# Axis servo motor with pinion, palletising robot arm

**Who needs it and why**
- Service teams and our arm assembly line need a motor for one axis of a four-axis palletiser. It arrives with its pinion and one spare mounting seal, ready to bolt on.

**Performance**
- 20 N m at 3,000 rpm continuous; 60 N m for seconds; 4,500 rpm top speed.
- Holds at least 32 N m with the power off.
- 400 V inverter, DC link up to 650 V; 24 V is available for release.
- Air to 40 °C, no fan, winding within thermal class F (155 °C).
- Dusty hall; gear oil at the mounting face.

**Fits the arm**
- Seat 180 mm square, four M10 bolts on a 200 mm circle, tightened from behind; locating bore 95 H7, sealed.
- Pinion: module 1.25, 17 teeth, 20°, full width from 91 to 110 mm ahead of the seat. It turns between two or three evenly spaced gears, so it sees torque only. Run-out up to 0.04 mm. The passage to it is 42 mm wide.
- Cable gland: opening 54 x 27 mm, two M5 screws 35 mm apart, centred 188.5 mm behind the seat and 88.5 mm off the axis.
- The harness ends in a 6-pole power plug and an 8-pole signal plug. The controller reads a resolver and thermistors.
- A fitter must be able to turn the rotor by hand to mesh the pinion.

**Limits**
- Body behind the seat: 250 mm long, 200 x 200 mm.
- Mass: 27 kg.

**Business**
- 3,000 a year.
- Factory cost: €750.
- We are a mid-sized drive maker with machining, winding and assembly. Regular suppliers cover forging, casting, sheet metal, plastics, rubber, extrusion, gears, sintering, heat treatment and coating.

The designer's answer:

## What 20 and 60 N m ask for

Rated output is 20 N m x 314 rad/s = 6.3 kW. Without a fan, all heat leaves through the skin and the mounting face. The 60 N m peak sizes the pinion, its joints and the magnets. The 32 N m hold sizes the brake. The pinion has no net side load, so the bearings carry little more than preload and rotor weight.

An air gap bore of 96 mm and a stack of 70 mm enclose 0.507 litres. Torque is twice the gap shear times that volume: 22 kPa gives 22 N m, and 65 kPa gives 66 N m. Both are reasonable for a closed magnet motor.

## Four choices that set the layout

| Choice | Taken | Alternative, and why it loses |
|---|---|---|
| Winding | 12 teeth, one coil each, 8 poles; ends within 16 mm of the stack | Distributed coils span about 49 mm and need some 35 mm of end turns. The body grows from 222 to about 260 mm, over the limit. |
| Brake place | Between stator and rear bearing; one cross wall carries both | Behind the bearing it needs a second seat, and its dust reaches the resolver and plugs. |
| Body | Extruded aluminium tube between two castings | Iron weighs 2.7 times as much: 5.6 kg of housings become 15 kg, and the motor 33 kg. A one-piece aluminium pot needs a large core and deep boring, which the cost aim rules out. |
| Pinion | Separate, pressed into a shank | Teeth cut up to a solid 37 mm shoulder leave a hob no run-out. Shaping or grinding them there costs more. |

## Getting the heat and voltage right

Each coil has 132 turns of 0.9 mm wire, four coils in parallel per phase. I estimate 1.3 N m/A warm, so 20 N m takes about 15.5 A, or 3.9 A a coil. A mean turn of about 0.21 m gives 1.1 Ω hot: 12 x 3.9² x 1.1 = 200 W. With an estimated 120 W from iron, brake, seal and bearings, and 4.7 W/K through skin and gearbox together, the housing rises 68 K, to 108 °C. The winding should stay below 150 °C, but its rise over the housing isn't worked out yet. Three thermistors on the rear coil ends, one per phase, guard it.

At 4,500 rpm the magnets induce a line voltage of 1.3 x 471/√3 = 354 V, below the 400 V supply. How much torque the rest allows at that speed is to be tested.

The stator is shrunk into the housing for grip and heat flow. The least interference is 0.18 mm. A housing at 110 °C round iron at 125 °C loses 0.14 mm of it. I estimate that the rest still holds 450 N m. The fit distorts the tube, so its rear face and both registers are finish-turned with the stator in.

## A rotor with little cogging and no loose magnets

Twelve slots and eight poles cog every 15°. Two rows of magnets turned 7.5° to each other cancel the main part. The gap from band to stator is 48 - 47.1 = 0.9 mm. At 4,500 rpm a 31 g magnet pulls 0.031 x 0.044 x 471² = 300 N. Eight in a row put about 22 MPa into the 0.5 mm glass-fibre band. Brass rings close the core and take the balancing cuts.

The front bearing, a 6208, is fixed. The rear one, a 6206, slides against a wave washer: 2.5 mm of squeeze at 100 N/mm gives 250 N. Between the bearings, aluminium outgrows steel by about 0.13 mm over a 70 K rise, and the washer takes that up.

## Carrying torque to the teeth

With only two gears in mesh, each pulls 60/(2 x 0.010625) = 2,820 N at peak. Root bending is 2,820/(19 x 1.25 x 0.30) = 396 MPa, which calls for a case-hardened tooth. The root's notch, reversing load, uneven sharing between the gears and flank pressure are not in that sum and must be worked out before release.

The 17.55 mm journal lies below the 18.1 mm root circle, so the hob runs out over it. Journal and shaft stub each have 0.05 mm of nominal interference, and I count on 170 N m from either. A key backs the stub. The shank is separate from the rotor shaft, so the seal goes onto its 35 mm track without stretching over the 37 mm shank.

Position tolerances of stub, shank and pinion add up to 0.013 + 0.008 + 0.009 = 0.030 mm of run-out, to which the bearings add their own. A 6208 of normal class may itself run out by 0.015 mm, and 0.030 + 0.015 = 0.045 mm is too much even before the overhang enlarges it. Both bearings are therefore bought in class P5, which allows the 6208 0.005 mm and the 6206 0.004 mm; they cost more than normal ones.

That alone is not enough. The pinion's tip stands 120 mm ahead of the front bearing, and the bearings are 167.5 mm apart. At the tip the front bearing's run-out counts 1.72 times, and that of the rear bearing and its seat (0.015 mm) 0.72 times. Together they add 0.022 mm, and 0.030 + 0.022 = 0.052 mm is still too much. The fits of stub, shank, pinion and rear seat must be worked out again, with the tilt that each joint allows counted in; closer ones will add cost.

## Holding with the power off

Six springs at 39 N/mm, squeezed 5.15 mm, give 1,206 N. Two lining faces at 48 mm mean radius and the least friction of 0.35 hold 2 x 0.35 x 1,206 x 0.048 = 41 N m. A 24 V, 30 W coil pulls the armature back 0.25 mm. Armature, disc, spacers and two linings at ±0.02 mm each, plus two bond lines at ±0.01, keep that gap between 0.13 and 0.37 mm. At the widest gap the brake still holds 40 N m.

## How each piece is made at 3,000 a year

| Pieces | Material | Process and what it asks |
|---|---|---|
| Front flange, rear housing | A356 | Gravity die cast, then turned and milled; 1° outer draft |
| Main housing | 6063-T6 | Extruded; one section along its length |
| Cover | A380 | Die cast with its seal groove |
| Stator, rotor laminations | M270-35A, M400-50A | Stamped and bonded; 200 and 140 a motor repay the dies |
| Slot liners | PET film faced with aramid paper, class F | Die cut, folded hot |
| Tooth caps, wedges, wiring ring | PPS-GF40 | Moulded; 1° draft |
| Four conductors | Copper | Laser cut and tinned; no tool for each shape |
| Rotor shaft, pinion shank | 42CrMo4 | Turned; seats ground |
| Pinion | 16MnCr5 | Turned, hobbed, case hardened; journal ground |
| Balance rings | Brass C260 | Laser cut, bored |
| Coil carrier | S235 | Turned from tube, milled |
| Armature, brake plate | S235 | Laser cut, drilled, ground |
| Brake hub, disc | C45, 6061-T6 | Turned; hub hobbed, disc broached |
| Brake spacers, springs | 11SMnPb30, spring steel | Turned; coiled |
| Resolver clamp | S235 | Laser cut |

Bearings, seals, magnets, linings, brake coil, resolver, sockets and screws are bought.

## Outside, seals and leads

The corners are hollowed to 178 mm. A 16 mm M10 bolt head on the 200 mm circle clears them by 100 - 8 - 89 = 3 mm. Two opposite mounting holes are tapped M14 for extraction screws. A 16 mm head would hardly bear on a hole that wide, so the bolts there need thick washers; at 20 mm across, these still clear the body by 1 mm. Two hardened washers, 4 mm thick, are packed with the motor, which would not arrive ready to bolt on without them. They take up 4 mm of those bolts' length. An O-ring seals the pilot, a lip seal the shaft, and three more O-rings the housing joints and cover.

Phase leads pass outside the brake and through grommets in the cross wall to the power socket. Signal wires go to a socket on the other side. Earth has its own screw. The conductors are potted because brake dust shares their space.

## Building it round the rotor

1. Wind, connect, impregnate and pot the stator; shrink it in; finish-turn the housing.
2. Build and balance the rotor, with the brake hub on it.
3. With the shaft's tail on the press anvil, fit flange and bearing, seal, then shank and pinion.
4. Turn it over, lower the housing on guide rods, and slide on the gauged brake.
5. Press on the rear bearing; fit rear housing, resolver, sockets and cover.

For service, the cover gives access to the plugs, the resolver and an 8 mm hexagon socket in the shaft. Reaching the brake means removing the rear housing and pulling the rear bearing.

## Check against the brief

| Target | Verdict |
|---|---|
| 20 and 60 N m; 3,000 and 4,500 rpm | To be tested; the air gap gives an estimated 22 and 66 N m. Whether the hot magnets, 1.6 mm thick at their edges, keep their strength at peak current must first be calculated, as must the strength of the pinion's teeth |
| Hold 32 N m | Met: 40 N m at the widest gap and least friction |
| 400 V inverter, 24 V release | To be tested: torque at top speed, where 354 V is induced, and release with a hot coil |
| 40 °C air, class F | To be tested; estimated margin only 5 K, and it relies on the winding's rise over the housing, not yet worked out, and on heat flowing into the gearbox, whose temperature is still to be asked |
| Dust and oil | To be tested for leaks |
| Seat, bore, gland, plugs | Met, except that the fit of the plugs is open: 180 mm square, 95 h7 pilot, 54 x 27 mm opening, M5 screws 35 mm apart, 6 and 8 poles, with thick washers at the two tapped holes. The make of the harness's plugs is still to be asked |
| Pinion position, width, passage | Met: 91 to 110 mm; 37 mm shank in 42 mm |
| Run-out 0.04 mm | Missed at the limits of tolerance: the fits take up to 0.030 mm, and bearings and rear seat add 0.022 mm at the teeth; to be worked out again with closer fits, then measured |
| Turning by hand; spare seal | Met; turning needs 24 V on the brake |
| Body 250 x 200 x 200 mm | Met: 222 x 180 x 180 mm |
| Mass 27 kg | Met by estimate: 23.8 kg |
| €750 | Not costed, which has to be done before release; extruded body, unground flanks and laser-cut conductors serve it |

Trade-offs I accept:
- The flanks stay as hardened, so mesh noise must be checked, and their distortion counted in the run-out.
- The brake holds the load but not the motor's own 60 N m peak.
- The shrunk stator is not a service part.

## Pinion run-out still to be cured

The model that follows does not have the closer fits. The run-out holds up its release.

design.py (build123d, millimetres) builds the pieces and their assembly, and ends with product, the parts list, where each made piece names the folder of its shop programs. Its other words: bodies: what moves as one, the first standing still; joins: how the copies of a body hold; joints: a tree, each at 0 in the pose drawn; after: joints that move first; flexible: thin and springy; stops: copies that meet at the end of a range; springs: their two ends; cables: drawn only; order: each copy with the way it comes from, and how far; show: about six seconds of the product at work; beside: lies by the product; part_of: the larger machine; yearly: how many are made in a year; spec: the ratings, loads, sizes and flows of such a product; drives: what moves each axis; tolerances: datums, sizes and fits that matter, by piece. Part 1 of 3:

FILE: design.py
"""Robot axis servo motor with pinion: 8-pole permanent-magnet motor, spring-applied brake and resolver.

Each piece has the motor's axis as its z, positive to the rear, with +y toward the cable port.
Stations (names ending in _Z) are measured from the flange's mounting face.
"""
import math

from build123d import *


# ---- Outline of the body
SQUARE = 180
HALF = SQUARE / 2
LOBE_R = 7                                  # each flat ends in two lobes, which carry the screws
LOBE_X, LOBE_Y = 47, HALF - LOBE_R
WAIST_D = 178                               # across the hollowed corners
BLEND_R = 8
CAST_DRAFT = 1
CORE_DRAFT = 2
CAST_R = 1.6
LEAD_IN = 0.5
EDGE_BREAK = 0.4                            # on the edges of flange and rear housing that a hand meets
FLANGE_Z, HOUSING_Z, REAR_Z, COVER_Z = 19.5, 160, 214, 222      # rear face of each
TAP_DRILL = {4: 3.3, 5: 4.2, 6: 5, 8: 6.8}
PITCH = {4: 0.7, 5: 0.8, 6: 1, 8: 1.25, 14: 2}
CLEAR = {4: 4.5, 5: 5.5, 6: 6.6, 8: 9}

# ---- Front flange
FLANGE_FLAT = 48                            # the sides break inward this far from their middles
FLANGE_REACH, FLANGE_CORNER_R = 112, 18
MOUNT_PCD, MOUNT_D = 200, 12                # ISO 273 coarse holes for M10 bolts
JACK_THREAD = 14                            # two opposite holes are tapped for the extraction screws, and still clear the bolts
BOLT_WASHER = (10.5, 20, 4)                 # bore, outside, thickness: it carries a bolt's head over a tapped hole
POCKET_W, POCKET_DEPTH = 18, 11
PILOT_D, PILOT_L, PILOT_CHAMFER = 95, 15, 1         # h7 pilot for the gearbox's bore
PILOT_RING = (90, 3)                        # O-ring, bore and cord
PILOT_RING_Z, PILOT_GROOVE_D, PILOT_GROOVE_W, PILOT_GROOVE_BREAK = -8.5, 90.2, 4, 0.3
RECESS_D, RECESS_Z = 79, -12
SEAL_D, SEAL_W, SEAL_Z = 62, 7, -4.5        # DIN 3760 shaft seal 35 x 62 x 7, with its back at SEAL_Z
THROAT_D = 56
FRONT_BEARING = (40, 80, 18)                # 6208
FRONT_BEARING_Z = 1
FRONT_RELIEF_D, FRONT_RELIEF_Z = 71, -1     # the shoulder touches the outer ring only
FRONT_CLIP = (83.5, 2.65, 2.5)              # DIN 472 groove diameter and width, clip thickness
FRONT_HUB_D, FRONT_HUB_Z = 94, 24.5
FLANGE_FLOOR_Z, RIB_Z, RIB_W, RIBS = 9, 14, 6, 6

# ---- Registers between the housings
REGISTER_D, REGISTER_DEPTH, REGISTER_PLAY = 166, 8.5, 0.04
SPIGOT_L, SPIGOT_BORE = 7.5, 156
JOINT_RING, JOINT_RING_FREE = (162, 2), 158      # bore and cord as it sits, and its bore as bought: the stretch keeps it in its groove
JOINT_GROOVE_D, JOINT_GROOVE_W, JOINT_GROOVE_AT = 162.9, 2.8, 3.5

# ---- Main housing
HOUSING_L = HOUSING_Z - FLANGE_Z
HOUSING_BORE = 160                          # as extruded
TIE_THREAD, TIE_SCREW_L = 8, 25
TIE_THREAD_DEPTH, TIE_DRILL_DEPTH = 17, 22
LOCK_WASHER = (8.1, 12.7, 2)                # DIN 7980

# ---- Rear housing
LUG_Z = 169.5
NOTCH_X, NOTCH_Y, NOTCH_R, NOTCH_EDGE_R = 38, 73.5, 9, 2.5
PORT_Z, PORT_L, PORT_W, PORT_DEPTH = 188.5, 54, 27, 17.5
PORT_SEAT_R, PORT_EAR_R, PORT_EAR_AT, PORT_SEAT_Y = 19, 7, 17, 88.5
GLAND_THREAD, GLAND_SPACING, GLAND_CSK_D = 5, 35, 6
GLAND_THREAD_DEPTH, GLAND_DRILL_DEPTH = 8, 11
WALL_Z, BRAKE_SEAT_Z, FLOOR_Z = 167, 169, 174           # the cross wall
CHAMBER_D, PORT_PAD_Y = 160, 74
REAR_BEARING = (30, 62, 16)                 # 6206
REAR_BEARING_Z = 169.5
WAVE_WASHER = (51, 61, 0.8)                 # bore, outside, thickness
WAVE_FREE, WAVE_GAP, WAVE_PRESS = 4.5, 2, 0.15          # 100 N/mm, so that it preloads both bearings with 250 N
REAR_SHOULDER_Z = REAR_BEARING_Z + REAR_BEARING[2] + WAVE_GAP
REAR_THROAT_D = 48
REAR_HUB_D, REAR_HUB_Z = 76, 204.7
BOSS_Z, BOSS_D, BRAKE_BOSS_D = 181, 11, 13
SMALL_THREAD, SMALL_THREAD_DEPTH, SMALL_DRILL_DEPTH = 4, 8, 10
SOCKET_X, SOCKET_Y, SOCKET_SPACING = 53, -6, 36         # 39 is left before each mouth for the harness's plug
EARTH_AT = (0, -58)
LEAD_HOLE_D, LEAD_R, LEAD_ANGLES = 6, 73.5, (225, 255, 285, 315)        # three phases and the thermistor
COIL_LEAD_R, COIL_LEAD_ANGLE = 46, 247.5

# ---- Cover
COVER_H = COVER_Z - REAR_Z
COVER_GROOVE_W, COVER_GROOVE_DEPTH = 2.7, 1.55          # for a third ring like those of the registers
COVER_INSET, COVER_EDGE_R, COVER_DRAFT = 1, 1.5, 2
PRY_X, PRY_W, PRY_DEPTH, PRY_H = -32, 12, 2, 1.2        # a notch in the joint face of each side takes a blade to lift the cover
COVER_WALL, COVER_ROOM_D, COVER_RIB_W, COVER_RIB_H, COVER_ROOT_R = 3, 158, 2.5, 2.5, 1
COVER_THREAD, COVER_SCREW_L, COVER_LUG_H, COVER_RELIEF_R = 5, 16, 5, 6.5
COVER_SCREW_AT = (LOBE_X - 2, LOBE_Y - 1)
COVER_THREAD_DEPTH, COVER_DRILL_DEPTH = 13, 16

# ---- Stator
STACK_Z, STACK_L = 31, 70
STACK_MID_Z, STACK_END_Z = STACK_Z + STACK_L / 2, STACK_Z + STACK_L
STATOR_SHEET, ROTOR_SHEET = 0.35, 0.5
STATOR_SHEETS, ROTOR_SHEETS = round(STACK_L / STATOR_SHEET), round(STACK_L / ROTOR_SHEET)
STATOR_D, STATOR_BORE = 165, 96
STATOR_SHRINK = 0.22                        # 0.18 at the least, of which a housing at 110 C round iron at 125 C loses 0.14; the rest holds 450 N m
TEETH, TOOTH_W, SHOE_U, TIP_U, CHEEK_U = 12, 14, 52, 49.5, 72.4         # U: along a tooth, from the axis
SLOT_MOUTH, SLOT_FLOOR, SLOT_R = 4, 74.7, 1
PEG_U, PEG_D, PEG_L = 75, 3, 4
STACKING_NOTCH = (4, 1.5)                   # lines the sheets up, and clocks the leads in the shrinking fixture
LINER_T, LINER_LIP, LINER_OVER = 0.3, 4.7, 3.7          # it stands out of the stack at both ends, for 4 mm of creepage from wire to iron
LINER_L = STACK_L + 2 * LINER_OVER
CAP_FLOOR, CAP_WALL, CAP_H, CAP_INNER_H, CAP_INNER_W, CAP_OUTER_W = 5, 2, 16, 11, 19, 30
CAP_CHEEK_Z, CAP_EDGE_R = LINER_OVER + 0.2, 1            # the cheeks pass over the liners' ends
CAP_POST_W, CAP_PIN_D, CAP_PIN_L, MOULD_DRAFT = 3.2, 2.5, 2.4, 1
COIL_U, COIL_TURNS, COIL_WIRE_D = (52.4, 72), 132, 0.9   # the enamelled wire fills 65% of the coil's section
NEEDLE_LANE = 3.6                           # stays free between two coils, for the winder's needle of 2.9
WEDGE_X, WEDGE_W, WEDGE_FIN_T, WEDGE_PLAY, WEDGE_L = 53, 7, 2.6, 0.2, STACK_L + 20      # X: the back of its head, along the slot from the axis
WIRING_Z = STACK_END_Z + CAP_H
WIRING_BORE, WIRING_D, WIRING_FLOOR, WIRING_RIB_W, WIRING_RIB_H = 100, 158, 2.5, 1.4, 2
WIRING_RIM_W, POTTING_H = 1.7, 3.5          # resin stands 2.5 over the conductors, and 3 clear of the brake
TRACK_R = {"star": 53.5, "U": 58.5, "V": 63.5, "W": 68.5}
TRACK_W, TRACK_T, WIRE_HOLE_D, TAB_W, TAB_HOLE_D = 3.2, 1, 1.2, 5, 2.2
TAB_ANGLE = dict(zip("UVW", LEAD_ANGLES))

# ---- Rotor
POLES, SKEW = 8, 7.5
CORE_D, CORE_SEAT_D, CORE_PLAY = 84, 45, 0.04
CORE_KEY_W, CORE_KEY_H, CORE_RIB_W, CORE_RIB_H = 6, 2.5, 1.6, 1
MAGNET_PLAY = 0.4                           # a magnet lies against its balance ring, clear of the next row and its ribs; each half core is stacked to the nearest sheet
MAGNET_ARC, MAGNET_T, MAGNET_EDGE, MAGNET_L = 42.5, 4.6, 1.6, STACK_L / 2 - MAGNET_PLAY
BAND_T = 0.5
RING_D, RING_T, RING_PRESS = 92, 5, 0.1     # the brass rings still grip when the rotor is hot
RING_HOLES, RING_HOLE_D, RING_HOLE_PCD = 12, 6, 74

# ---- Shaft and pinion
TIP_Z, SHOULDER_Z, NOSE_Z = -110, -91, -20
MODULE, PINION_TEETH, PINION_CHAMFER = 1.25, 17, 0.8
PINION_D = MODULE * (PINION_TEETH + 2)
SHANK_D, SHANK_CHAMFER, TRACK_D = 37, 0.8, 35
PINION_BACKLASH = 0.08
JOURNAL_D, JOURNAL_L = 17.5, 30             # the pinion is a piece of its own, pressed into the shank by a journal that the hob runs out over
JOURNAL_RELIEF_R, JOURNAL_RELIEF = 1, 0.3
PINION_FACE = SHOULDER_Z - TIP_Z
PINION_L = PINION_FACE + JOURNAL_L
PINION_THREAD, PINION_SCREW_L, PINION_CBORE = 6, 65, (10.5, 6.5)
PINION_THREAD_DEPTH, PINION_DRILL_DEPTH = 17, 21
STUB_D, STUB_L, CHIP_ROOM = 22, 32, 4
SHANK_PRESS = 0.05                          # on journal and stub; at their loosest, with friction 0.12, both hold 170 N m without the key
STUB_KEY, STUB_KEY_Z = (6, 6, 28, 3.5, 2.8), -36        # DIN 6885 A: width, height, length, depth in shaft and in hub
FRONT_SEAT_Z, COLLAR_D = -3.5, 49
SHAFT_CLIP = (37.5, 1.85, 1.75)             # DIN 471
COLLAR_Z = (FRONT_BEARING_Z + FRONT_BEARING[2], STACK_Z - RING_T)
CORE_SEAT_END_Z, NECK_D = 107, 43
HUB_SEAT_D, HUB_Z, HUB_L = 35, 115, 19      # it ends 3 short of the armature
HUB_PRESS, HUB_SEAT_END_Z = 0.05, 138
HUB_KEY, HUB_KEY_Z = (6, 6, 16, 3.5, 2.8), 124.5        # DIN 6885 A
HUB_CLIP = (33, 1.6, 1.5)                   # DIN 471
FREE_D, STEP_D = 34.8, 26
TAIL_D, TAIL_PLAY, TAIL_Z, END_Z = 20, 0.02, 190, 212
GRIP_RING = (18, 10, 196)                   # tolerance ring: groove diameter, width, station
GRIP_STRIP, GRIP_WAVES, GRIP_PRESS = 0.3, 16, 0.3       # the resolver's bore squeezes its waves by so much, on the diameter
TURNING_HEX, TURNING_HEX_DEPTH, TURNING_DRILL_DEPTH = 8, 8, 12

# ---- Brake
BRAKE_D, BRAKE_PLAY, BRAKE_BORE, CARRIER_L, CARRIER_REGISTER_L = 136, 0.06, 50, 24, 12
FLOAT_RELIEF = (66, 2)                      # in the carrier's back, so that the rear bearing can float 2.5 forward
AIR_GAP, ARMATURE_T, PLATE_T, PLATE_D, PLATE_BORE = 0.25, 7.8, 4.8, 135, 72
LINING, BOND_LINE = (84, 108, 1.5), 0.05    # a film adhesive, pressed to within 0.01
WEB_T, DISC_HUB_D, DISC_HUB_L = 3, 68, 11
CARRIER_Z = BRAKE_SEAT_Z - CARRIER_L
ARMATURE_Z = CARRIER_Z - AIR_GAP - ARMATURE_T
WEB_Z = ARMATURE_Z - LINING[2] - BOND_LINE - WEB_T
PLATE_Z = WEB_Z - BOND_LINE - LINING[2] - PLATE_T
COIL_GROOVE = (79, 107, 17)                 # inside, outside, depth; hot and at 21.6 V the coil still pulls in across 0.45
BRAKE_PCD = 120
SPRINGS, SPRING_POCKET = 6, (10, 19)
SPRING_WIRE, SPRING_D, SPRING_COILS, SPRING_FREE = 1.8, 9.5, 6, 24.4     # 1200 N in all: 41 N m at the linings' least friction, and the rated 32 down to 0.28
SPRING_FITTED = SPRING_POCKET[1] + AIR_GAP
SPACERS, SPACER_START, SPACER_D, SPACER_BORE, SPACER_HOLE_D = 3, 90, 9, 5.2, 9.5
SPACER_L = CARRIER_Z - PLATE_Z - PLATE_T
PLATE_THREAD, PLATE_SCREW_L, PLATE_CSK_D = 5, 30, 11.2
BRAKE_SCREWS, BRAKE_SCREW_START, BRAKE_THREAD, BRAKE_SCREW_L = 4, 45, 6, 20
CARRIER_THREAD_DEPTH, CARRIER_DRILL_DEPTH = 13, 16.5
HUB_MODULE, HUB_TEETH, HUB_BACKLASH, HUB_CHAMFER = 1.5, 36, 0.1, 1

# ---- Resolver and sockets
RESOLVER_D, RESOLVER_BORE, RESOLVER_Z, RESOLVER_L, RESOLVER_PLAY = 52.4, 34, 192, 13, 0.03       # the seat of a size 21 stator, 2.062 inch
RESOLVER_COIL_D, RESOLVER_COIL_Z = 46, (189, 213)
RESOLVER_ROTOR_D, RESOLVER_ROTOR_L = 33.2, 20
CLAMP_T, CLAMP_PCD, CLAMP_SCREWS, CLAMP_SCREW_START, SMALL_SCREW_L = 4, 65, 3, 90, 10        # the ring bears on the resolver, 0.3 clear of the hub; its screws take 1 N m
SOCKET_BASE, SOCKET_L, SOCKET_AXIS_H = (11, 46, 4), 26, 16
POWER_SOCKET = (3, 2, 7, 4.6)               # columns, rows, pitch, cavity
SIGNAL_SOCKET = (4, 2, 4.2, 3)
LUG_T, LUG_D, LUG_L, EARTH_SCREW_L, EARTH_TURN = 1, 9, 17, 8, -10
EARTH_WASHER = (4.1, 7, 1.2)                # DIN 7980
GROMMET_BORE, GROMMET_D, GROMMET_L, GROMMET_HEAD = 4, 6.2, 9, (7, 1.5)
POWER_WIRE_D, BRAKE_WIRE_D, SIGNAL_WIRE_D = 3, 1.6, 1.2
THERMISTOR_D, THERMISTOR_L, THERMISTOR_U, THERMISTOR_TEETH = 3, 10, 56, (10, 11, 0)       # one on a rear coil end of each phase: W, U and V

SPARE_RING_AT = (-69.5, -85)                # a spare O-ring lies beside the motor
BOLT_WASHERS_AT = [(-84.5, -85), (-54.5, -85)]          # and inside it the washers for the two tapped mounting holes


# ---------------------------------------------------------------- sketches and patterns
def polar(r, angle):
    return (r * math.cos(math.radians(angle)), r * math.sin(math.radians(angle)))


def circle_of(d, count, start=0):
    return [polar(d / 2, start + 360 * k / count) for k in range(count)]


def quarter(point, k):
    """The point, turned k quarter turns about the axis."""
    x, y = point
    return [(x, y), (-y, x), (-x, -y), (y, -x)][k % 4]


def lean(depth, angle):
    return depth * math.tan(math.radians(angle))


TIE_SCREWS = [quarter((-LOBE_X, LOBE_Y), k) for k in range(4)]
COVER_SCREWS = [quarter(COVER_SCREW_AT, k) for k in range(4)]
MOUNT_HOLES = circle_of(MOUNT_PCD, 4, 45)
JACK_HOLES = MOUNT_HOLES[::2]
CORNER_HOLES = [(MOUNT_HOLES[1::2], MOUNT_D), (JACK_HOLES, JACK_THREAD)]
SOCKET_SCREWS = [(x, SOCKET_Y + y * SOCKET_SPACING / 2) for x in (-SOCKET_X, SOCKET_X) for y in (-1, 1)]
BRAKE_SCREW_PLACES = circle_of(BRAKE_PCD, BRAKE_SCREWS, BRAKE_SCREW_START)
SPACER_PLACES = circle_of(BRAKE_PCD, SPACERS, SPACER_START)
SPRING_PLACES = circle_of(BRAKE_PCD, SPRINGS)
CLAMP_PLACES = circle_of(CLAMP_PCD, CLAMP_SCREWS, CLAMP_SCREW_START)
COIL_LEAD_AT = polar(COIL_LEAD_R, COIL_LEAD_ANGLE)
LEAD_HOLES = [polar(LEAD_R, a) for a in LEAD_ANGLES] + [COIL_LEAD_AT]
TOOTH_PITCH = 360 / TEETH
SENSOR_HOLE_AT = polar(LEAD_R + 1, LEAD_ANGLES[3])


def contour(*corners):
    """(diameter, z) points of a turned contour; a third number chamfers that corner."""
    points = []
    for k, (d, z, *cut) in enumerate(corners):
        if not cut:
            points.append((d, z))
            continue
        for other in (corners[k - 1], corners[(k + 1) % len(corners)]):
            run = math.hypot((other[0] - d) / 2, other[1] - z)
            points.append((d + (other[0] - d) * cut[0] / run, z + (other[1] - z) * cut[0] / run))
    return points


def section(*corners):
    """The half section of a turned shape, to be revolved about z."""
    points = [(d / 2, z) for d, z in contour(*corners)]
    if sum(a[0] * b[1] - a[1] * b[0] for a, b in zip(points, points[1:] + points[:1])) < 0:
        points.reverse()
    with BuildSketch(Plane.XZ) as half:
        Polygon(*points, align=None)
    return half.sketch


def band(bore, outside, z, width):
    """The section of a plain ring or groove."""
    return section((bore, z), (outside, z), (outside, z + width), (bore, z + width))


def blind_hole(d, depth, thread=0, thread_depth=0):
    """A drilled hole from z = 0 downward, with its point, and its thread at the major diameter."""
    mouth = [(thread, 0), (thread, -thread_depth), (d, -thread_depth)] if thread else [(d, 0)]
    with BuildPart() as hole:
        revolve(section((0, 0), *mouth, (d, -depth), (0, -depth - lean(d / 2, 20))), Axis.Z)
    return hole.part


def tapped(thread, thread_depth, drill_depth):
    return blind_hole(TAP_DRILL[thread], drill_depth, thread, thread_depth)


def facing(points, z, up=True):
    """Places on a face at z that looks to the rear (up) or to the front."""
    return [Location((x, y, z), (0 if up else 180, 0, 0)) for x, y in points]


def drafted(outline, z, height, angle):
    """The outline at z, extruded by height (negative: to the front); its walls lean in by the angle."""
    base = Plane((0, 0, z), z_dir=(0, 0, math.copysign(1, height)))
    prisms = []
    for face in outline.faces():
        with BuildPart() as prism:
            extrude(Pos(0, 0, z) * face, abs(height), dir=base.z_dir)
            draft(prism.faces().filter_by(Plane.XY, reverse=True), base, angle)
        prisms.append(prism.part.solid())
    return Part(prisms)


def body_outline(inset=0, notched=False):
    """Four flats between hollowed corners; notched, it leaves room for the heads of the rear screws."""
    width, flat = SQUARE - 2 * inset, 2 * (LOBE_X + LOBE_R - inset)
    with BuildSketch() as outline:
        Circle(WAIST_D / 2 - inset)
        RectangleRounded(width, flat, LOBE_R - inset)
        RectangleRounded(flat, width, LOBE_R - inset)
        fillet([v for v in outline.vertices() if abs(math.hypot(v.X, v.Y) - WAIST_D / 2 + inset) < 1e-4], BLEND_R + inset)
        if notched:
            reach = 2 * POCKET_W
            with PolarLocations(0, 4):
                with Locations((inset - NOTCH_X, NOTCH_Y - inset)):
                    RectangleRounded(reach, reach, NOTCH_R + inset, align=(Align.MAX, Align.MIN), mode=Mode.SUBTRACT)
            edges = [quarter(p, k) for p in ((inset - NOTCH_X, HALF - inset), (inset - LOBE_X - LOBE_R, NOTCH_Y - inset)) for k in range(4)]
            fillet([outline.vertices().sort_by_distance(p)[0] for p in edges], NOTCH_EDGE_R)
    return outline.sketch


def flange_outline():
    """A square whose sides break inward and run tangent into round corners."""
    centre = (FLANGE_REACH - FLANGE_CORNER_R) / math.sqrt(2)
    dx, dy = centre - FLANGE_FLAT, centre - HALF
    heading = math.atan2(dy, dx) + math.asin(FLANGE_CORNER_R / math.hypot(dx, dy))
    run = math.sqrt(dx ** 2 + dy ** 2 - FLANGE_CORNER_R ** 2)
    tangent = (FLANGE_FLAT + run * math.cos(heading), HALF + run * math.sin(heading))
    with BuildSketch() as outline:
        with BuildLine():
            for k in range(4):
                Polyline(*[quarter(p, k) for p in ((HALF, -FLANGE_FLAT), (HALF, FLANGE_FLAT), tangent[::-1])])
                ThreePointArc(*[quarter(p, k) for p in (tangent[::-1], polar(FLANGE_REACH, 45), tangent)])
                Line(quarter(tangent, k), quarter((FLANGE_FLAT, HALF), k))
        make_face()
    return outline.sketch


def pocket_outlines():
    """The pockets of the front housing screws, each open to one side of the flange."""
    with BuildSketch() as pockets:
        with PolarLocations(0, 4):
            with Locations((-LOBE_X, LOBE_Y + POCKET_W / 2)):
                SlotCenterToCenter(POCKET_W, POCKET_W, rotation=90)
    return pockets.sketch


def chamber_outline(grow=0):
    """The plug chamber's mouth: round, with a flat pad under the cable port."""
    with BuildSketch() as outline:
        Circle(CHAMBER_D / 2 + grow)
        with Locations((0, PORT_PAD_Y + grow)):
            Rectangle(CHAMBER_D, HALF, align=(Align.CENTER, Align.MIN), mode=Mode.SUBTRACT)
        fillet([v for v in outline.vertices() if abs(v.Y - PORT_PAD_Y - grow) < 1e-4], 2 * BLEND_R + grow)
    return outline.sketch


def port_seat_outline():
    """The seat of the harness's gland: the hull of the port's two ends and the two screw ears."""
    end = (PORT_L - PORT_W) / 2
    span = math.hypot(end, PORT_EAR_AT)
    normal = math.atan2(PORT_EAR_AT, -end) - math.acos((PORT_SEAT_R - PORT_EAR_R) / span)
    a = (end + PORT_SEAT_R * math.cos(normal), PORT_SEAT_R * math.sin(normal))
    b = (PORT_EAR_R * math.cos(normal), PORT_EAR_AT + PORT_EAR_R * math.sin(normal))
    with BuildSketch() as outline:
        with BuildLine():
            for s in (1, -1):
                ThreePointArc((s * a[0], -a[1]), (s * (end + PORT_SEAT_R), 0), (s * a[0], a[1]))
                ThreePointArc((-b[0], s * b[1]), (0, s * (PORT_EAR_AT + PORT_EAR_R)), (b[0], s * b[1]))
                for t in (1, -1):
                    Line((s * a[0], t * a[1]), (s * b[0], t * b[1]))
        make_face()
    return outline.sketch


def gear_outline(module, teeth, backlash=0.0, grow=0.0):
    """Involute teeth of 20 degrees, the first on +x; grow opens tip and root for an inside spline."""
    pitch_r = module * teeth / 2
    base_r, tip_r, root_r = pitch_r * math.cos(math.radians(20)), pitch_r + module + grow, pitch_r - 1.25 * module + grow

    def involute(r):
        angle = math.acos(min(base_r / r, 1))
        return math.tan(angle) - angle

    def half_angle(r):
        return math.degrees((module * math.pi / 2 - backlash) / (2 * pitch_r) + involute(pitch_r) - involute(r))

    foot_r, step = max(base_r, root_r), 360 / teeth
    with BuildSketch() as outline:
        with BuildLine():
            for a in (k * step for k in range(teeth)):
                for side in (-1, 1):
                    if root_r < foot_r:
                        Line(*[polar(r, a + side * half_angle(r)) for r in (root_r, foot_r)])
                    ThreePointArc(*[polar(r, a + side * half_angle(r)) for r in (foot_r, (foot_r + tip_r) / 2, tip_r)])
                ThreePointArc(*[polar(tip_r, a + side * half_angle(tip_r)) for side in (-1, 0, 1)])
                ThreePointArc(polar(root_r, a + half_angle(root_r)), polar(root_r, a + step / 2), polar(root_r, a + step - half_angle(root_r)))
        make_face()
    return outline.sketch


def keyseat(shaft_d, z, width, length, depth):
    """The room of a parallel key on the shaft's +x side."""
    with BuildPart() as seat:
        with BuildSketch(Plane.YZ.offset(shaft_d / 2 - depth)):
            with Locations((0, z)):
                SlotOverall(length, width, rotation=90)
        extrude(amount=2 * depth)
    return seat.part


def face_at(part, z):
    """The widest flat face at z."""
    return max(part.faces().filter_by(Plane.XY).filter_by_position(Axis.Z, z - 0.01, z + 0.01), key=lambda face: face.outer_wire().length)


# ---------------------------------------------------------------- housings
SPIGOT_D = REGISTER_D - REGISTER_PLAY


def flange_blank(stock=0.0):
    """The flange's plate, spigot and hub round the hollow for the coil ends, with stock on the faces that are turned."""
    top = FLANGE_Z + SPIGOT_L + stock
    with BuildPart() as blank:
        add(drafted(flange_outline(), FLANGE_Z + stock, -FLANGE_Z - 2 * stock, CAST_DRAFT))
        spigot = SPIGOT_D + 2 * stock
        revolve(section((0, FLANGE_Z), (spigot + stock / 2, FLANGE_Z), (spigot, top), (0, top)), Axis.Z)
        with BuildPart(mode=Mode.SUBTRACT) as hollow:
            slope = 2 * lean(FLANGE_Z + SPIGOT_L - FLANGE_FLOOR_Z, CORE_DRAFT)
            revolve(section((0, top), (0, FRONT_HUB_Z + stock), (FRONT_HUB_D - stock / 12, FRONT_HUB_Z + stock), (FRONT_HUB_D + slope, FLANGE_FLOOR_Z),
                            (SPIGOT_BORE - slope, FLANGE_FLOOR_Z), (SPIGOT_BORE + stock / 14, top)), Axis.Z)
            with BuildSketch(mode=Mode.PRIVATE) as ribs:
                with PolarLocations(HALF, RIBS, TOOTH_PITCH / 2):
                    Rectangle(1.5 * HALF, RIB_W)
            add(drafted(ribs.sketch, FLANGE_FLOOR_Z, RIB_Z - FLANGE_FLOOR_Z, 2 * CORE_DRAFT), mode=Mode.SUBTRACT)
            fillet(hollow.edges().group_by(Axis.Z)[0], CAST_R)
    return blank.part


FLANGE_REAR_BORE = contour((FRONT_HUB_D - 4, FRONT_HUB_Z), (FRONT_BEARING[1], FRONT_HUB_Z, 1), (FRONT_BEARING[1], FRONT_BEARING_Z),
                           (FRONT_RELIEF_D, FRONT_BEARING_Z), (FRONT_RELIEF_D, FRONT_RELIEF_Z), (THROAT_D, FRONT_RELIEF_Z), (THROAT_D, SEAL_Z))[1:]
FLANGE_FRONT_BORE = contour((PILOT_D, -PILOT_L), (RECESS_D, -PILOT_L, LEAD_IN), (RECESS_D, RECESS_Z), (SEAL_D, RECESS_Z, LEAD_IN), (SEAL_D, SEAL_Z), (THROAT_D, SEAL_Z))[1:]


def make_flange():
    with BuildPart() as flange:
        add(flange_blank())
        revolve(section((0, -PILOT_L), (PILOT_D, -PILOT_L, PILOT_CHAMFER), (PILOT_D, 0), (0, 0)), Axis.Z)
        revolve(section((0, FRONT_HUB_Z), *FLANGE_REAR_BORE, *FLANGE_FRONT_BORE[-2::-1], (0, -PILOT_L)), Axis.Z, mode=Mode.SUBTRACT)
        revolve(band(PILOT_GROOVE_D, PILOT_D + 1, PILOT_RING_Z - PILOT_GROOVE_W / 2, PILOT_GROOVE_W), Axis.Z, mode=Mode.SUBTRACT)
        chamfer(flange.edges(Select.NEW), PILOT_GROOVE_BREAK)
        revolve(band(THROAT_D, FRONT_CLIP[0], COLLAR_Z[0], FRONT_CLIP[1]), Axis.Z, mode=Mode.SUBTRACT)
        revolve(band(JOINT_GROOVE_D, REGISTER_D + 1, FLANGE_Z + JOINT_GROOVE_AT - JOINT_GROOVE_W / 2, JOINT_GROOVE_W), Axis.Z, mode=Mode.SUBTRACT)
        chamfer(flange.edges().group_by(Axis.Z)[-1].sort_by(SortBy.LENGTH)[-1], LEAD_IN)
        extrude(pocket_outlines(), POCKET_DEPTH, dir=(0, 0, 1), mode=Mode.SUBTRACT)
        mouths = [edge for edge in flange.edges(Select.NEW) if edge.center().Z > 0.01]
        chamfer([*mouths, *face_at(flange.part, 0).outer_wire().edges(), *face_at(flange.part, FLANGE_Z).outer_wire().edges()], EDGE_BREAK)
        with Locations(*TIE_SCREWS):
            Hole(CLEAR[TIE_THREAD] / 2)
        for places, d in CORNER_HOLES:
            with Locations(*facing(places, 0, up=False), *facing(places, FLANGE_Z)):
                CounterSinkHole(d / 2, d / 2 + EDGE_BREAK, FLANGE_Z, counter_sink_angle=90)
    return flange.part


STATOR_SEAT_D = STATOR_D - STATOR_SHRINK
HOUSING_FRONT_BORE = contour((WAIST_D, 0), (REGISTER_D, 0, 1), (REGISTER_D, REGISTER_DEPTH), (STATOR_SEAT_D, REGISTER_DEPTH + 2),
                             (STATOR_SEAT_D, STACK_END_Z - FLANGE_Z), (HOUSING_BORE, STACK_END_Z - FLANGE_Z))[1:]
HOUSING_REAR_BORE = contour((WAIST_D, HOUSING_L), (REGISTER_D, HOUSING_L, 1), (REGISTER_D, HOUSING_L - REGISTER_DEPTH), (HOUSING_BORE, HOUSING_L - REGISTER_DEPTH))[1:]


def make_housing():
    """Its origin lies in its front face."""
    with BuildPart() as housing:
        extrude(body_outline(), HOUSING_L, dir=(0, 0, 1))
        revolve(section((0, 0), *HOUSING_FRONT_BORE, *HOUSING_REAR_BORE[::-1], (0, HOUSING_L)), Axis.Z, mode=Mode.SUBTRACT)
        with Locations(*facing(TIE_SCREWS, 0, up=False), *facing(TIE_SCREWS, HOUSING_L)):
            add(tapped(TIE_THREAD, TIE_THREAD_DEPTH, TIE_DRILL_DEPTH), mode=Mode.SUBTRACT)
    return housing.part


def rear_blank(stock=0.0):
    """The rear housing's shell, cross wall, hub and bosses, with stock on the faces that are cut. Its origin lies in its joint face."""
    lug, floor, rim, hub, boss = (z - HOUSING_Z for z in (LUG_Z, FLOOR_Z, REAR_Z, REAR_HUB_Z, BOSS_Z))
    with BuildPart() as blank:
        add(drafted(body_outline(-lean(stock, CAST_DRAFT)), -stock, lug + stock, CAST_DRAFT))
        chamfer(face_at(blank.part, lug).edges(), EDGE_BREAK)       # cast on the lugs; the shell rises from below it
        add(drafted(body_outline(lean(lug / 2, CAST_DRAFT), notched=True), lug / 2, rim + stock - lug / 2, CAST_DRAFT))
        with BuildPart(mode=Mode.SUBTRACT) as chamber:
            add(drafted(chamber_outline(lean(stock, CORE_DRAFT)), rim + stock, floor - rim - stock, CORE_DRAFT))
            revolve(section((0, floor), (REAR_HUB_D + 2 * lean(hub - floor, CORE_DRAFT), floor), (REAR_HUB_D - 2 * lean(stock, CORE_DRAFT), hub + stock), (0, hub + stock)),
                    Axis.Z, mode=Mode.SUBTRACT)
            with BuildSketch(mode=Mode.PRIVATE) as bosses:
                with Locations(*SOCKET_SCREWS, EARTH_AT):
                    Circle(BOSS_D / 2)
                with Locations(*BRAKE_SCREW_PLACES):
                    Circle(BRAKE_BOSS_D / 2)
            add(drafted(bosses.sketch, floor, boss + stock - floor, 2 * CORE_DRAFT), mode=Mode.SUBTRACT)
            fillet(chamber.edges().group_by(Axis.Z)[0], CAST_R)
    return blank.part


def from_joint(points):
    return [(d, z - HOUSING_Z) for d, z in points]


REAR_FRONT_BORE = from_joint(contour((REGISTER_D, HOUSING_Z - SPIGOT_L), (SPIGOT_BORE, HOUSING_Z - SPIGOT_L, LEAD_IN), (SPIGOT_BORE, WALL_Z, 1), (BRAKE_D, WALL_Z, LEAD_IN),
                                     (BRAKE_D, BRAKE_SEAT_Z), (REAR_BEARING[1], BRAKE_SEAT_Z, LEAD_IN), (REAR_BEARING[1], REAR_SHOULDER_Z),
                                     (REAR_THROAT_D, REAR_SHOULDER_Z), (REAR_THROAT_D, RESOLVER_Z))[1:])
RESOLVER_SEAT = from_joint(contour((REAR_HUB_D, REAR_HUB_Z), (RESOLVER_D, REAR_HUB_Z, LEAD_IN), (RESOLVER_D, RESOLVER_Z), (REAR_THROAT_D, RESOLVER_Z))[1:])
PORT_PLANE = Plane((0, PORT_SEAT_Y, PORT_Z - HOUSING_Z), x_dir=(-1, 0, 0), z_dir=(0, 1, 0))
GLAND_SCREWS = [(0, -GLAND_SPACING / 2), (0, GLAND_SPACING / 2)]


def make_rear_housing():
    with BuildPart() as rear:
        add(rear_blank())
        revolve(section((0, 0), (0, -SPIGOT_L), (SPIGOT_D, -SPIGOT_L, LEAD_IN), (SPIGOT_D, 0)), Axis.Z)
        revolve(section((0, -SPIGOT_L), *REAR_FRONT_BORE, *RESOLVER_SEAT[-2::-1], (0, REAR_HUB_Z - HOUSING_Z)), Axis.Z, mode=Mode.SUBTRACT)
        revolve(band(JOINT_GROOVE_D, REGISTER_D + 1, -JOINT_GROOVE_AT - JOINT_GROOVE_W / 2, JOINT_GROOVE_W), Axis.Z, mode=Mode.SUBTRACT)
        for places, d in ((TIE_SCREWS, CLEAR[TIE_THREAD]), (BRAKE_SCREW_PLACES, CLEAR[BRAKE_THREAD]), (LEAD_HOLES, LEAD_HOLE_D)):
            with Locations(*facing(places, BOSS_Z - HOUSING_Z)):
                Hole(d / 2, BOSS_Z - HOUSING_Z)
        with Locations(*facing([*SOCKET_SCREWS, EARTH_AT], BOSS_Z - HOUSING_Z), *facing(CLAMP_PLACES, REAR_HUB_Z - HOUSING_Z)):
            add(tapped(SMALL_THREAD, SMALL_THREAD_DEPTH, SMALL_DRILL_DEPTH), mode=Mode.SUBTRACT)
        with Locations(*facing(COVER_SCREWS, REAR_Z - HOUSING_Z)):
            add(tapped(COVER_THREAD, COVER_THREAD_DEPTH, COVER_DRILL_DEPTH), mode=Mode.SUBTRACT)
        chamfer(face_at(rear.part, REAR_Z - HOUSING_Z).outer_wire().edges(), EDGE_BREAK)
        extrude(PORT_PLANE * port_seat_outline(), HALF - PORT_SEAT_Y, dir=(0, 1, 0), mode=Mode.SUBTRACT)
        chamfer(rear.edges(Select.NEW), EDGE_BREAK)
        with BuildSketch(PORT_PLANE):
            SlotOverall(PORT_L, PORT_W)
        extrude(amount=-PORT_DEPTH, mode=Mode.SUBTRACT)
        chamfer(rear.faces().filter_by_position(Axis.Y, PORT_SEAT_Y - 0.01, PORT_SEAT_Y + 0.01).filter_by(Plane.XZ)[0].inner_wires()[0].edges(), EDGE_BREAK)
        with Locations(PORT_PLANE):
            with Locations(*GLAND_SCREWS):
                add(tapped(GLAND_THREAD, GLAND_THREAD_DEPTH, GLAND_DRILL_DEPTH), mode=Mode.SUBTRACT)
                CounterSinkHole(GLAND_THREAD / 2, GLAND_CSK_D / 2, GLAND_THREAD, counter_sink_angle=90)
    return rear.part


def pry_notches():
    with BuildSketch() as notches:
        with PolarLocations(0, 4):
            with Locations((PRY_X, HALF - COVER_INSET - PRY_DEPTH)):
                RectangleRounded(PRY_W, PRY_W, PRY_DEPTH, align=(Align.CENTER, Align.MIN))
    return drafted(notches.sketch, 0, PRY_H, 5 * COVER_DRAFT)


def make_cover():
    """Its origin lies in its joint face."""
    room = COVER_H - COVER_WALL
    with BuildPart() as cover:
        add(drafted(body_outline(COVER_INSET, notched=True), 0, COVER_H, COVER_DRAFT))
        fillet(cover.edges().group_by(Axis.Z)[-1], COVER_EDGE_R)
        with BuildSketch(mode=Mode.PRIVATE) as reliefs:
            with PolarLocations(0, 4):
                with Locations((COVER_SCREW_AT[0] - COVER_RELIEF_R, COVER_SCREW_AT[1] - COVER_RELIEF_R)):
                    RectangleRounded(4 * COVER_RELIEF_R, 4 * COVER_RELIEF_R, COVER_RELIEF_R, align=Align.MIN)
        with BuildPart(mode=Mode.SUBTRACT) as relief:
            add(drafted(reliefs.sketch, COVER_LUG_H, COVER_H, -2 * COVER_DRAFT))
            fillet(relief.edges().group_by(Axis.Z)[0], COVER_ROOT_R)
        with BuildPart(mode=Mode.SUBTRACT) as hollow:
            revolve(section((0, 0), (COVER_ROOM_D, 0), (COVER_ROOM_D - 2 * lean(room, 3 * COVER_DRAFT), room), (0, room)), Axis.Z)
            with BuildSketch(mode=Mode.PRIVATE) as ribs:
                Rectangle(SQUARE, COVER_RIB_W, rotation=45)
                Rectangle(SQUARE, COVER_RIB_W, rotation=-45)
            add(drafted(ribs.sketch, room, -COVER_RIB_H, 3 * COVER_DRAFT), mode=Mode.SUBTRACT)
            fillet(hollow.edges().group_by(Axis.Z)[-1], COVER_ROOT_R)
        inside, outside, slope = JOINT_RING[0], JOINT_RING[0] + 2 * COVER_GROOVE_W, 2 * lean(COVER_GROOVE_DEPTH, 2 * COVER_DRAFT)
        revolve(section((inside, 0), (outside, 0), (outside - slope, COVER_GROOVE_DEPTH), (inside + slope, COVER_GROOVE_DEPTH)), Axis.Z, mode=Mode.SUBTRACT)
        add(pry_notches(), mode=Mode.SUBTRACT)
        with BuildSketch(mode=Mode.PRIVATE) as holes:
            with Locations(*COVER_SCREWS):
                Circle(CLEAR[COVER_THREAD] / 2)
        add(drafted(holes.sketch, 0, COVER_LUG_H, -2 * COVER_DRAFT), mode=Mode.SUBTRACT)
    return cover.part


# ---------------------------------------------------------------- stator
def slot_corners(inset=0.0):
    """Half of a slot about +x, from the shoe's tip to the slot's floor; inset moves its walls inward."""
    half = math.radians(TOOTH_PITCH / 2)

    def in_slot(u, v):
        return (u * math.cos(half) + v * math.sin(half), v * math.cos(half) - u * math.sin(half))

    side = TOOTH_W / 2
    tip = (TIP_U, (TIP_U * math.sin(half) - SLOT_MOUTH / 2) / math.cos(half))
    slope = math.atan2(SHOE_U - TIP_U, tip[1] - side)
    shift = (inset * math.cos(slope), inset * math.sin(slope))
    knee = SHOE_U + shift[0] - (inset - shift[1]) * math.tan(slope)
    root = (SLOT_FLOOR - inset - (side + inset) * math.sin(half)) / math.cos(half)
    return [in_slot(tip[0] + shift[0], tip[1] + shift[1]), in_slot(knee, side + inset), in_slot(root, side + inset)]


def both_sides(half):
    return half + [(x, -y) for x, y in half[::-1]]


def slot_outline():
    """The slot about +x, open to the bore."""
    corners = both_sides([(STATOR_BORE / 2 - 2, -SLOT_MOUTH / 2), *slot_corners()])
    with BuildSketch() as slot:
        Polygon(*corners, align=None)
        fillet([v for v in slot.vertices() if v.X > corners[1][0] + 0.1], SLOT_R)
    return slot.sketch


def make_stator_lamination():
    with BuildPart() as lamination:
        with BuildSketch():
            Circle(STATOR_D / 2)
            Circle(STATOR_BORE / 2, mode=Mode.SUBTRACT)
            with PolarLocations(0, TEETH, TOOTH_PITCH / 2):
                add(slot_outline(), mode=Mode.SUBTRACT)
            with PolarLocations(PEG_U, TEETH):
                Circle(PEG_D / 2, mode=Mode.SUBTRACT)
            with Locations((0, -STATOR_D / 2)):
                Rectangle(STACKING_NOTCH[0], 2 * STACKING_NOTCH[1], mode=Mode.SUBTRACT)
        extrude(amount=STATOR_SHEET)
    return lamination.part


def liner_corners(inset):
    tip, knee, *rest = slot_corners(inset)
    full = math.dist(*slot_corners()[:2])
    cut = (full - LINER_LIP) / math.dist(tip, knee)
    return both_sides([(tip[0] + (knee[0] - tip[0]) * cut, tip[1] + (knee[1] - tip[1]) * cut), knee, *rest])


def make_slot_liner():
    with BuildPart() as liner:
        with BuildSketch():
            with BuildLine():
                outer, inner = liner_corners(0), liner_corners(LINER_T)
                FilletPolyline(*outer, radius=SLOT_R)
                FilletPolyline(*inner, radius=SLOT_R - LINER_T)
                Line(outer[0], inner[0])
                Line(outer[-1], inner[-1])
            make_face()
        extrude(amount=LINER_L, dir=(0, 0, 1))
    return liner.part


def make_slot_wedge():
    """Its head lies on the liner's lips and shuts the slot; its fin stands along z between the two phases. Its length lies along x."""
    (tip_x, tip_y), (knee_x, knee_y), (floor_x, _) = slot_corners(LINER_T)
    edge_x = tip_x + (knee_x - tip_x) * (WEDGE_W / 2 + tip_y) / (tip_y - knee_y)
    head = [(WEDGE_W / 2, 0), (WEDGE_W / 2 - lean(WEDGE_X - edge_x, MOULD_DRAFT), edge_x - WEDGE_X), (-tip_y, tip_x - WEDGE_X)]
    with BuildPart() as wedge:
        with BuildSketch(Plane.YZ):
            Polygon(*[(-y, z) for y, z in head], *head[::-1], align=None)
        extrude(amount=WEDGE_L / 2, both=True)
        with BuildSketch(mode=Mode.PRIVATE) as fin:
            RectangleRounded(WEDGE_L - 1, WEDGE_FIN_T, WEDGE_FIN_T * 0.4)
        add(drafted(fin.sketch, 0, floor_x - WEDGE_PLAY - WEDGE_X, MOULD_DRAFT))
    return wedge.part


def make_tooth_cap():
    """It lies on the end of the tooth along +x: a floor for the coil, two cheeks, a peg below and a post for the wiring ring."""
    inner_u = COIL_U[0] - 0.2 - CAP_WALL
    with BuildPart() as cap:
        with BuildSketch(mode=Mode.PRIVATE) as floor:
            with Locations((inner_u + CAP_WALL / 2, 0)):
                Rectangle(PEG_U + CAP_WALL - inner_u - CAP_WALL / 2, TOOTH_W, align=(Align.MIN, Align.CENTER))
        for height in (-CAP_CHEEK_Z, CAP_FLOOR - CAP_CHEEK_Z):
            add(drafted(floor.sketch, CAP_CHEEK_Z, height, MOULD_DRAFT))
        fillet(cap.edges().filter_by(Axis.X).group_by(Axis.Z)[-1], CAP_EDGE_R)
        with BuildSketch(mode=Mode.PRIVATE) as pockets:
            with Locations((sum(COIL_U) / 2, 0)):
                with GridLocations(0, (TOOTH_W - CAP_WALL) / 2, 1, 2):
                    RectangleRounded(COIL_U[1] - COIL_U[0] - CAP_WALL, (TOOTH_W - 3 * CAP_WALL) / 2, CAP_EDGE_R)
        add(drafted(pockets.sketch, 0, CAP_FLOOR - CAP_WALL, 2 * MOULD_DRAFT), mode=Mode.SUBTRACT)
        for u, width, height in ((inner_u, CAP_INNER_W, CAP_INNER_H), (CHEEK_U, CAP_OUTER_W, CAP_H)):
            with BuildSketch(mode=Mode.PRIVATE) as cheek:
                with Locations((u + CAP_WALL / 2, 0)):
                    RectangleRounded(CAP_WALL, width, CAP_WALL * 0.4)
            add(drafted(cheek.sketch, CAP_CHEEK_Z, height - CAP_CHEEK_Z, MOULD_DRAFT))
        with BuildSketch(mode=Mode.PRIVATE) as post:
            with Locations((PEG_U + CAP_POST_W / 2, 0)):
                RectangleRounded(PEG_U + CAP_POST_W / 2 - CHEEK_U - CAP_WALL / 4, CAP_POST_W, CAP_WALL * 0.4, align=(Align.MAX, Align.CENTER))
        add(drafted(post.sketch, CAP_CHEEK_Z, CAP_H - CAP_CHEEK_Z, MOULD_DRAFT))
        with Locations((PEG_U, 0, 0)):
            Cone(PEG_D / 2 - 0.15, PEG_D / 2 - 0.05, PEG_L, align=(Align.CENTER, Align.CENTER, Align.MAX))
        with Locations((PEG_U, 0, CAP_H)):
            Cone(CAP_PIN_D / 2, CAP_PIN_D / 2 - 0.15, CAP_PIN_L, align=(Align.CENTER, Align.CENTER, Align.MIN))
    return cap.part


def coil_build(u):
    """How thick the turns lie at u: from the liner up to the needle's lane."""
    return lean(u, TOOTH_PITCH / 2) - NEEDLE_LANE / 2 / math.cos(math.radians(TOOTH_PITCH / 2)) - TOOTH_W / 2 - LINER_T


def coil_top(u):
    return STACK_END_Z + CAP_FLOOR + coil_build(u)


def make_coil():
    """The turns round the tooth along +x; its origin lies in the middle of the stack."""
    window = (TOOTH_W + 2 * LINER_T, STACK_L + 2 * CAP_FLOOR)
    with BuildPart() as coil:
        for u in COIL_U:
            build = coil_build(u)
            with BuildSketch(Plane.YZ.offset(u)):
                RectangleRounded(window[0] + 2 * build, window[1] + 2 * build, build + CAP_EDGE_R)
        loft(ruled=True)
        with BuildSketch(Plane.YZ):
            RectangleRounded(*window, CAP_EDGE_R)
        extrude(amount=HALF, mode=Mode.SUBTRACT)
    return coil.part


def track_teeth(name):
    """The angles of the teeth whose coils a conductor joins: every third for a phase, all for the star point."""
    if name == "star":
        return [TAB_ANGLE["U"] + TOOTH_PITCH * (k + 0.5) for k in range(TEETH)]
    return [TAB_ANGLE[name] + TOOTH_PITCH * (3 * k + 0.5) for k in range(TEETH // 3)]


def conductor_outline(name):
    r, teeth = TRACK_R[name], track_teeth(name)
    start, end = TAB_ANGLE.get(name, teeth[0] - 2), teeth[-1] + 2
    with BuildSketch() as outline:
        SlotArc(Edge.make_circle(r, start_angle=start, end_angle=end), TRACK_W)
        if name in TAB_ANGLE:
            with Locations(Rot(0, 0, start) * Pos((r + LEAD_R) / 2, 0)):
                SlotCenterToCenter(LEAD_R - r, TRACK_W)
            with Locations(polar(LEAD_R, start)):
                Circle(TAB_W / 2)
    return outline.sketch


def conductor(name):
    with BuildPart() as strip:
        extrude(conductor_outline(name), TRACK_T, dir=(0, 0, 1))
        with Locations(*[polar(TRACK_R[name], a) for a in track_teeth(name)]):
            Hole(WIRE_HOLE_D / 2)
        if name in TAB_ANGLE:
            with Locations(polar(LEAD_R, TAB_ANGLE[name])):
                Hole(TAB_HOLE_D / 2)
    return strip.part


def make_star_conductor():
    return conductor("star")


def make_u_conductor():
    return conductor("U")


def make_v_conductor():
    return conductor("V")


def make_w_conductor():
    return conductor("W")


def trough(z):
    """The section of the room between the wiring ring's rims, with its floor at z."""
    inside, outside, slope = WIRING_BORE + 2 * WIRING_RIM_W, WIRING_D - 2 * WIRING_RIM_W, 2 * lean(POTTING_H, MOULD_DRAFT)
    return section((inside, z), (outside, z), (outside + slope, z + POTTING_H), (inside - slope, z + POTTING_H))


def make_wiring_ring():
    """A trough with a rib between each two conductors."""
    radii = list(TRACK_R.values())
    pitch, top = radii[1] - radii[0], WIRING_FLOOR + POTTING_H
    with BuildPart() as ring:
        slope = 2 * lean(top, MOULD_DRAFT)
        revolve(section((WIRING_BORE, 0), (WIRING_D, 0), (WIRING_D - slope, top), (WIRING_BORE + slope, top)), Axis.Z)
        revolve(trough(WIRING_FLOOR), Axis.Z, mode=Mode.SUBTRACT)
        with BuildSketch(Plane.XY.offset(WIRING_FLOOR)):
            for r in radii[::-1]:
                Circle(r + pitch / 2 + WIRING_RIB_W / 2)
                Circle(r + pitch / 2 - WIRING_RIB_W / 2, mode=Mode.SUBTRACT)
            for name, angle in TAB_ANGLE.items():
                with Locations(Rot(0, 0, angle) * Pos(TRACK_R[name], 0)):
                    Rectangle(WIRING_D, TAB_W, align=(Align.MIN, Align.CENTER), mode=Mode.SUBTRACT)
        extrude(amount=WIRING_RIB_H)
        with Locations(*[polar(r, a) for name, r in TRACK_R.items() for a in track_teeth(name)]):
            Hole(WIRE_HOLE_D / 2 + 0.3)
        with Locations(*circle_of(2 * PEG_U, TEETH), SENSOR_HOLE_AT):
            Hole(CAP_PIN_D / 2 + 0.2)
    return ring.part

def make_potting():
    """The resin that fills the trough over the conductors and their solder joints. Its origin lies in the trough's floor."""
    ring, strips = Pos(0, 0, -WIRING_FLOOR) * make_wiring_ring(), [conductor_outline(name) for name in TRACK_R]
    with BuildPart() as resin:
        revolve(trough(0), Axis.Z)
        add(ring, mode=Mode.SUBTRACT)
        for strip in strips:
            extrude(strip, TRACK_T, dir=(0, 0, 1), mode=Mode.SUBTRACT)
        with Locations(*[polar(LEAD_R, a) for a in TAB_ANGLE.values()], SENSOR_HOLE_AT):
            Hole(POWER_WIRE_D / 2)
    return resin.part


THERMISTOR_Z = coil_top(THERMISTOR_U) + THERMISTOR_D / 2 / math.cos(math.radians(TOOTH_PITCH / 2))


def make_thermistor():
    with BuildPart() as bead:
        Cylinder(THERMISTOR_D / 2, THERMISTOR_L)
        fillet(bead.edges().filter_by(GeomType.CIRCLE), THERMISTOR_D / 3)
    return bead.part


# ---------------------------------------------------------------- rotor
CORE_KEYWAY = (CORE_KEY_W + 0.1, HUB_Z - STACK_Z + 1.5 * CORE_KEY_W, CORE_KEY_H + 0.5)      # it runs out at the rear, so that the laminations slide on
CORE_KEYWAY_Z = STACK_Z - CORE_KEY_W / 2 - 0.5 + CORE_KEYWAY[1] / 2
STUB_Z = NOSE_Z - STUB_L
STUB_FIT_D, HUB_FIT_D, TAIL_FIT_D = STUB_D + SHANK_PRESS, HUB_SEAT_D + HUB_PRESS, TAIL_D - TAIL_PLAY
SHAFT_FRONT = contour((0, STUB_Z), (STUB_FIT_D, STUB_Z, 1), (STUB_FIT_D, NOSE_Z), (TRACK_D, NOSE_Z, LEAD_IN), (TRACK_D, FRONT_SEAT_Z),
                      (FRONT_BEARING[0], FRONT_SEAT_Z, LEAD_IN), (FRONT_BEARING[0], COLLAR_Z[0]), (COLLAR_D, COLLAR_Z[0], LEAD_IN), (COLLAR_D, COLLAR_Z[0] + 2))
SHAFT_REAR = contour((0, END_Z), (TAIL_FIT_D, END_Z, 1), (TAIL_FIT_D, TAIL_Z), (STEP_D, TAIL_Z), (STEP_D, REAR_SHOULDER_Z), (REAR_BEARING[0], REAR_SHOULDER_Z, 1),
                     (REAR_BEARING[0], REAR_BEARING_Z), (FREE_D, REAR_BEARING_Z, 0.3), (FREE_D, HUB_SEAT_END_Z + 1), (HUB_FIT_D, HUB_SEAT_END_Z), (HUB_FIT_D, HUB_Z),
                     (NECK_D, HUB_Z, LEAD_IN), (NECK_D, CORE_SEAT_END_Z + 3), (CORE_SEAT_D, CORE_SEAT_END_Z), (CORE_SEAT_D, COLLAR_Z[1]), (COLLAR_D, COLLAR_Z[1], LEAD_IN),
                     (COLLAR_D, COLLAR_Z[1] - 2))
SHAFT_GROOVES = [(SHAFT_CLIP[0], FRONT_BEARING_Z - SHAFT_CLIP[1], SHAFT_CLIP[1]), (HUB_CLIP[0], HUB_Z + HUB_L, HUB_CLIP[1]), (GRIP_RING[0], GRIP_RING[2], GRIP_RING[1])]


def make_shaft():
    with BuildPart() as shaft:
        revolve(section(*SHAFT_FRONT, *SHAFT_REAR[::-1]), Axis.Z)
        for d, z, width in SHAFT_GROOVES:
            revolve(band(d, COLLAR_D, z, width), Axis.Z, mode=Mode.SUBTRACT)
        for d, z, (width, _, length, depth, _) in ((STUB_D, STUB_KEY_Z, STUB_KEY), (HUB_SEAT_D, HUB_KEY_Z, HUB_KEY)):
            add(keyseat(d, z, width, length, depth), mode=Mode.SUBTRACT)
        add(keyseat(CORE_SEAT_D, CORE_KEYWAY_Z, *CORE_KEYWAY), mode=Mode.SUBTRACT)
        with Locations(*facing([(0, 0)], STUB_Z, up=False)):
            add(tapped(PINION_THREAD, PINION_THREAD_DEPTH, PINION_DRILL_DEPTH), mode=Mode.SUBTRACT)
        with Locations((0, 0, END_Z)):
            add(blind_hole(TURNING_HEX, TURNING_DRILL_DEPTH), mode=Mode.SUBTRACT)
        with BuildSketch(Plane.XY.offset(END_Z)):
            RegularPolygon(TURNING_HEX / 2, 6, major_radius=False)
        extrude(amount=-TURNING_HEX_DEPTH, mode=Mode.SUBTRACT)
    return shaft.part


def make_rotor_lamination():
    """Its poles stand half the skew off its key, so that the second half of the stack, turned over, gives the offset row."""
    with BuildPart() as lamination:
        with BuildSketch():
            Circle(CORE_D / 2)
            with PolarLocations(CORE_D / 2, POLES, SKEW / 2 + 180 / POLES):
                Rectangle(2 * CORE_RIB_H, CORE_RIB_W)
            Circle((CORE_SEAT_D + CORE_PLAY) / 2, mode=Mode.SUBTRACT)
            with Locations((CORE_SEAT_D / 2, 0)):
                Rectangle(2 * CORE_KEY_H, CORE_KEY_W)
        extrude(amount=ROTOR_SHEET)
    return lamination.part


def make_magnet():
    """A crowned segment about +x."""
    r, half = CORE_D / 2, MAGNET_ARC / 2
    with BuildPart() as magnet:
        with BuildSketch():
            with BuildLine():
                ThreePointArc(polar(r, -half), (r, 0), polar(r, half))
                ThreePointArc(polar(r + MAGNET_EDGE, -half), (r + MAGNET_T, 0), polar(r + MAGNET_EDGE, half))
                for angle in (-half, half):
                    Line(polar(r, angle), polar(r + MAGNET_EDGE, angle))
            make_face()
        extrude(amount=MAGNET_L, dir=(0, 0, 1))
    return magnet.part


def plain_ring(bore, outside, width):
    with BuildPart() as ring:
        revolve(band(bore, outside, 0, width), Axis.Z)
    return ring.part


def make_magnet_band():
    return plain_ring(CORE_D + 2 * MAGNET_T, CORE_D + 2 * (MAGNET_T + BAND_T), STACK_L)


RING_BORE = CORE_SEAT_D - RING_PRESS


def make_balance_ring():
    with BuildPart() as ring:
        revolve(section((RING_BORE, 0), (RING_D, 0), (RING_D, RING_T), (RING_BORE, RING_T, LEAD_IN)), Axis.Z)
        with PolarLocations(RING_HOLE_PCD / 2, RING_HOLES):
            Hole(RING_HOLE_D / 2)
    return ring.part


JOURNAL_FIT_D = JOURNAL_D + SHANK_PRESS
JOURNAL_NECK_D = JOURNAL_D - 2 * JOURNAL_RELIEF


def make_pinion():
    """Its origin lies in its tip."""
    relief_d = JOURNAL_NECK_D + 2 * JOURNAL_RELIEF_R
    with BuildPart() as pinion:
        revolve(section((CLEAR[PINION_THREAD], PINION_L), (CLEAR[PINION_THREAD], PINION_CBORE[1]), PINION_CBORE, (PINION_CBORE[0], 0), (PINION_D, 0, PINION_CHAMFER),
                        (PINION_D, PINION_FACE), (relief_d, PINION_FACE), (relief_d, PINION_FACE + JOURNAL_RELIEF_R), (JOURNAL_FIT_D, PINION_FACE + JOURNAL_RELIEF_R),
                        (JOURNAL_FIT_D, PINION_L, PINION_CHAMFER)), Axis.Z)
        with Locations((0, 0, PINION_FACE + JOURNAL_RELIEF_R)):
            Torus(relief_d / 2, JOURNAL_RELIEF_R, mode=Mode.SUBTRACT)
        extrude(gear_outline(MODULE, PINION_TEETH, PINION_BACKLASH), PINION_L, dir=(0, 0, 1), mode=Mode.INTERSECT)
    return pinion.part


SHANK_L = NOSE_Z - SHOULDER_Z
STUB_SEAT_Z, STUB_ROOM_D = SHANK_L - STUB_L - CHIP_ROOM, STUB_D + 2 * STUB_KEY[4] + 1.4
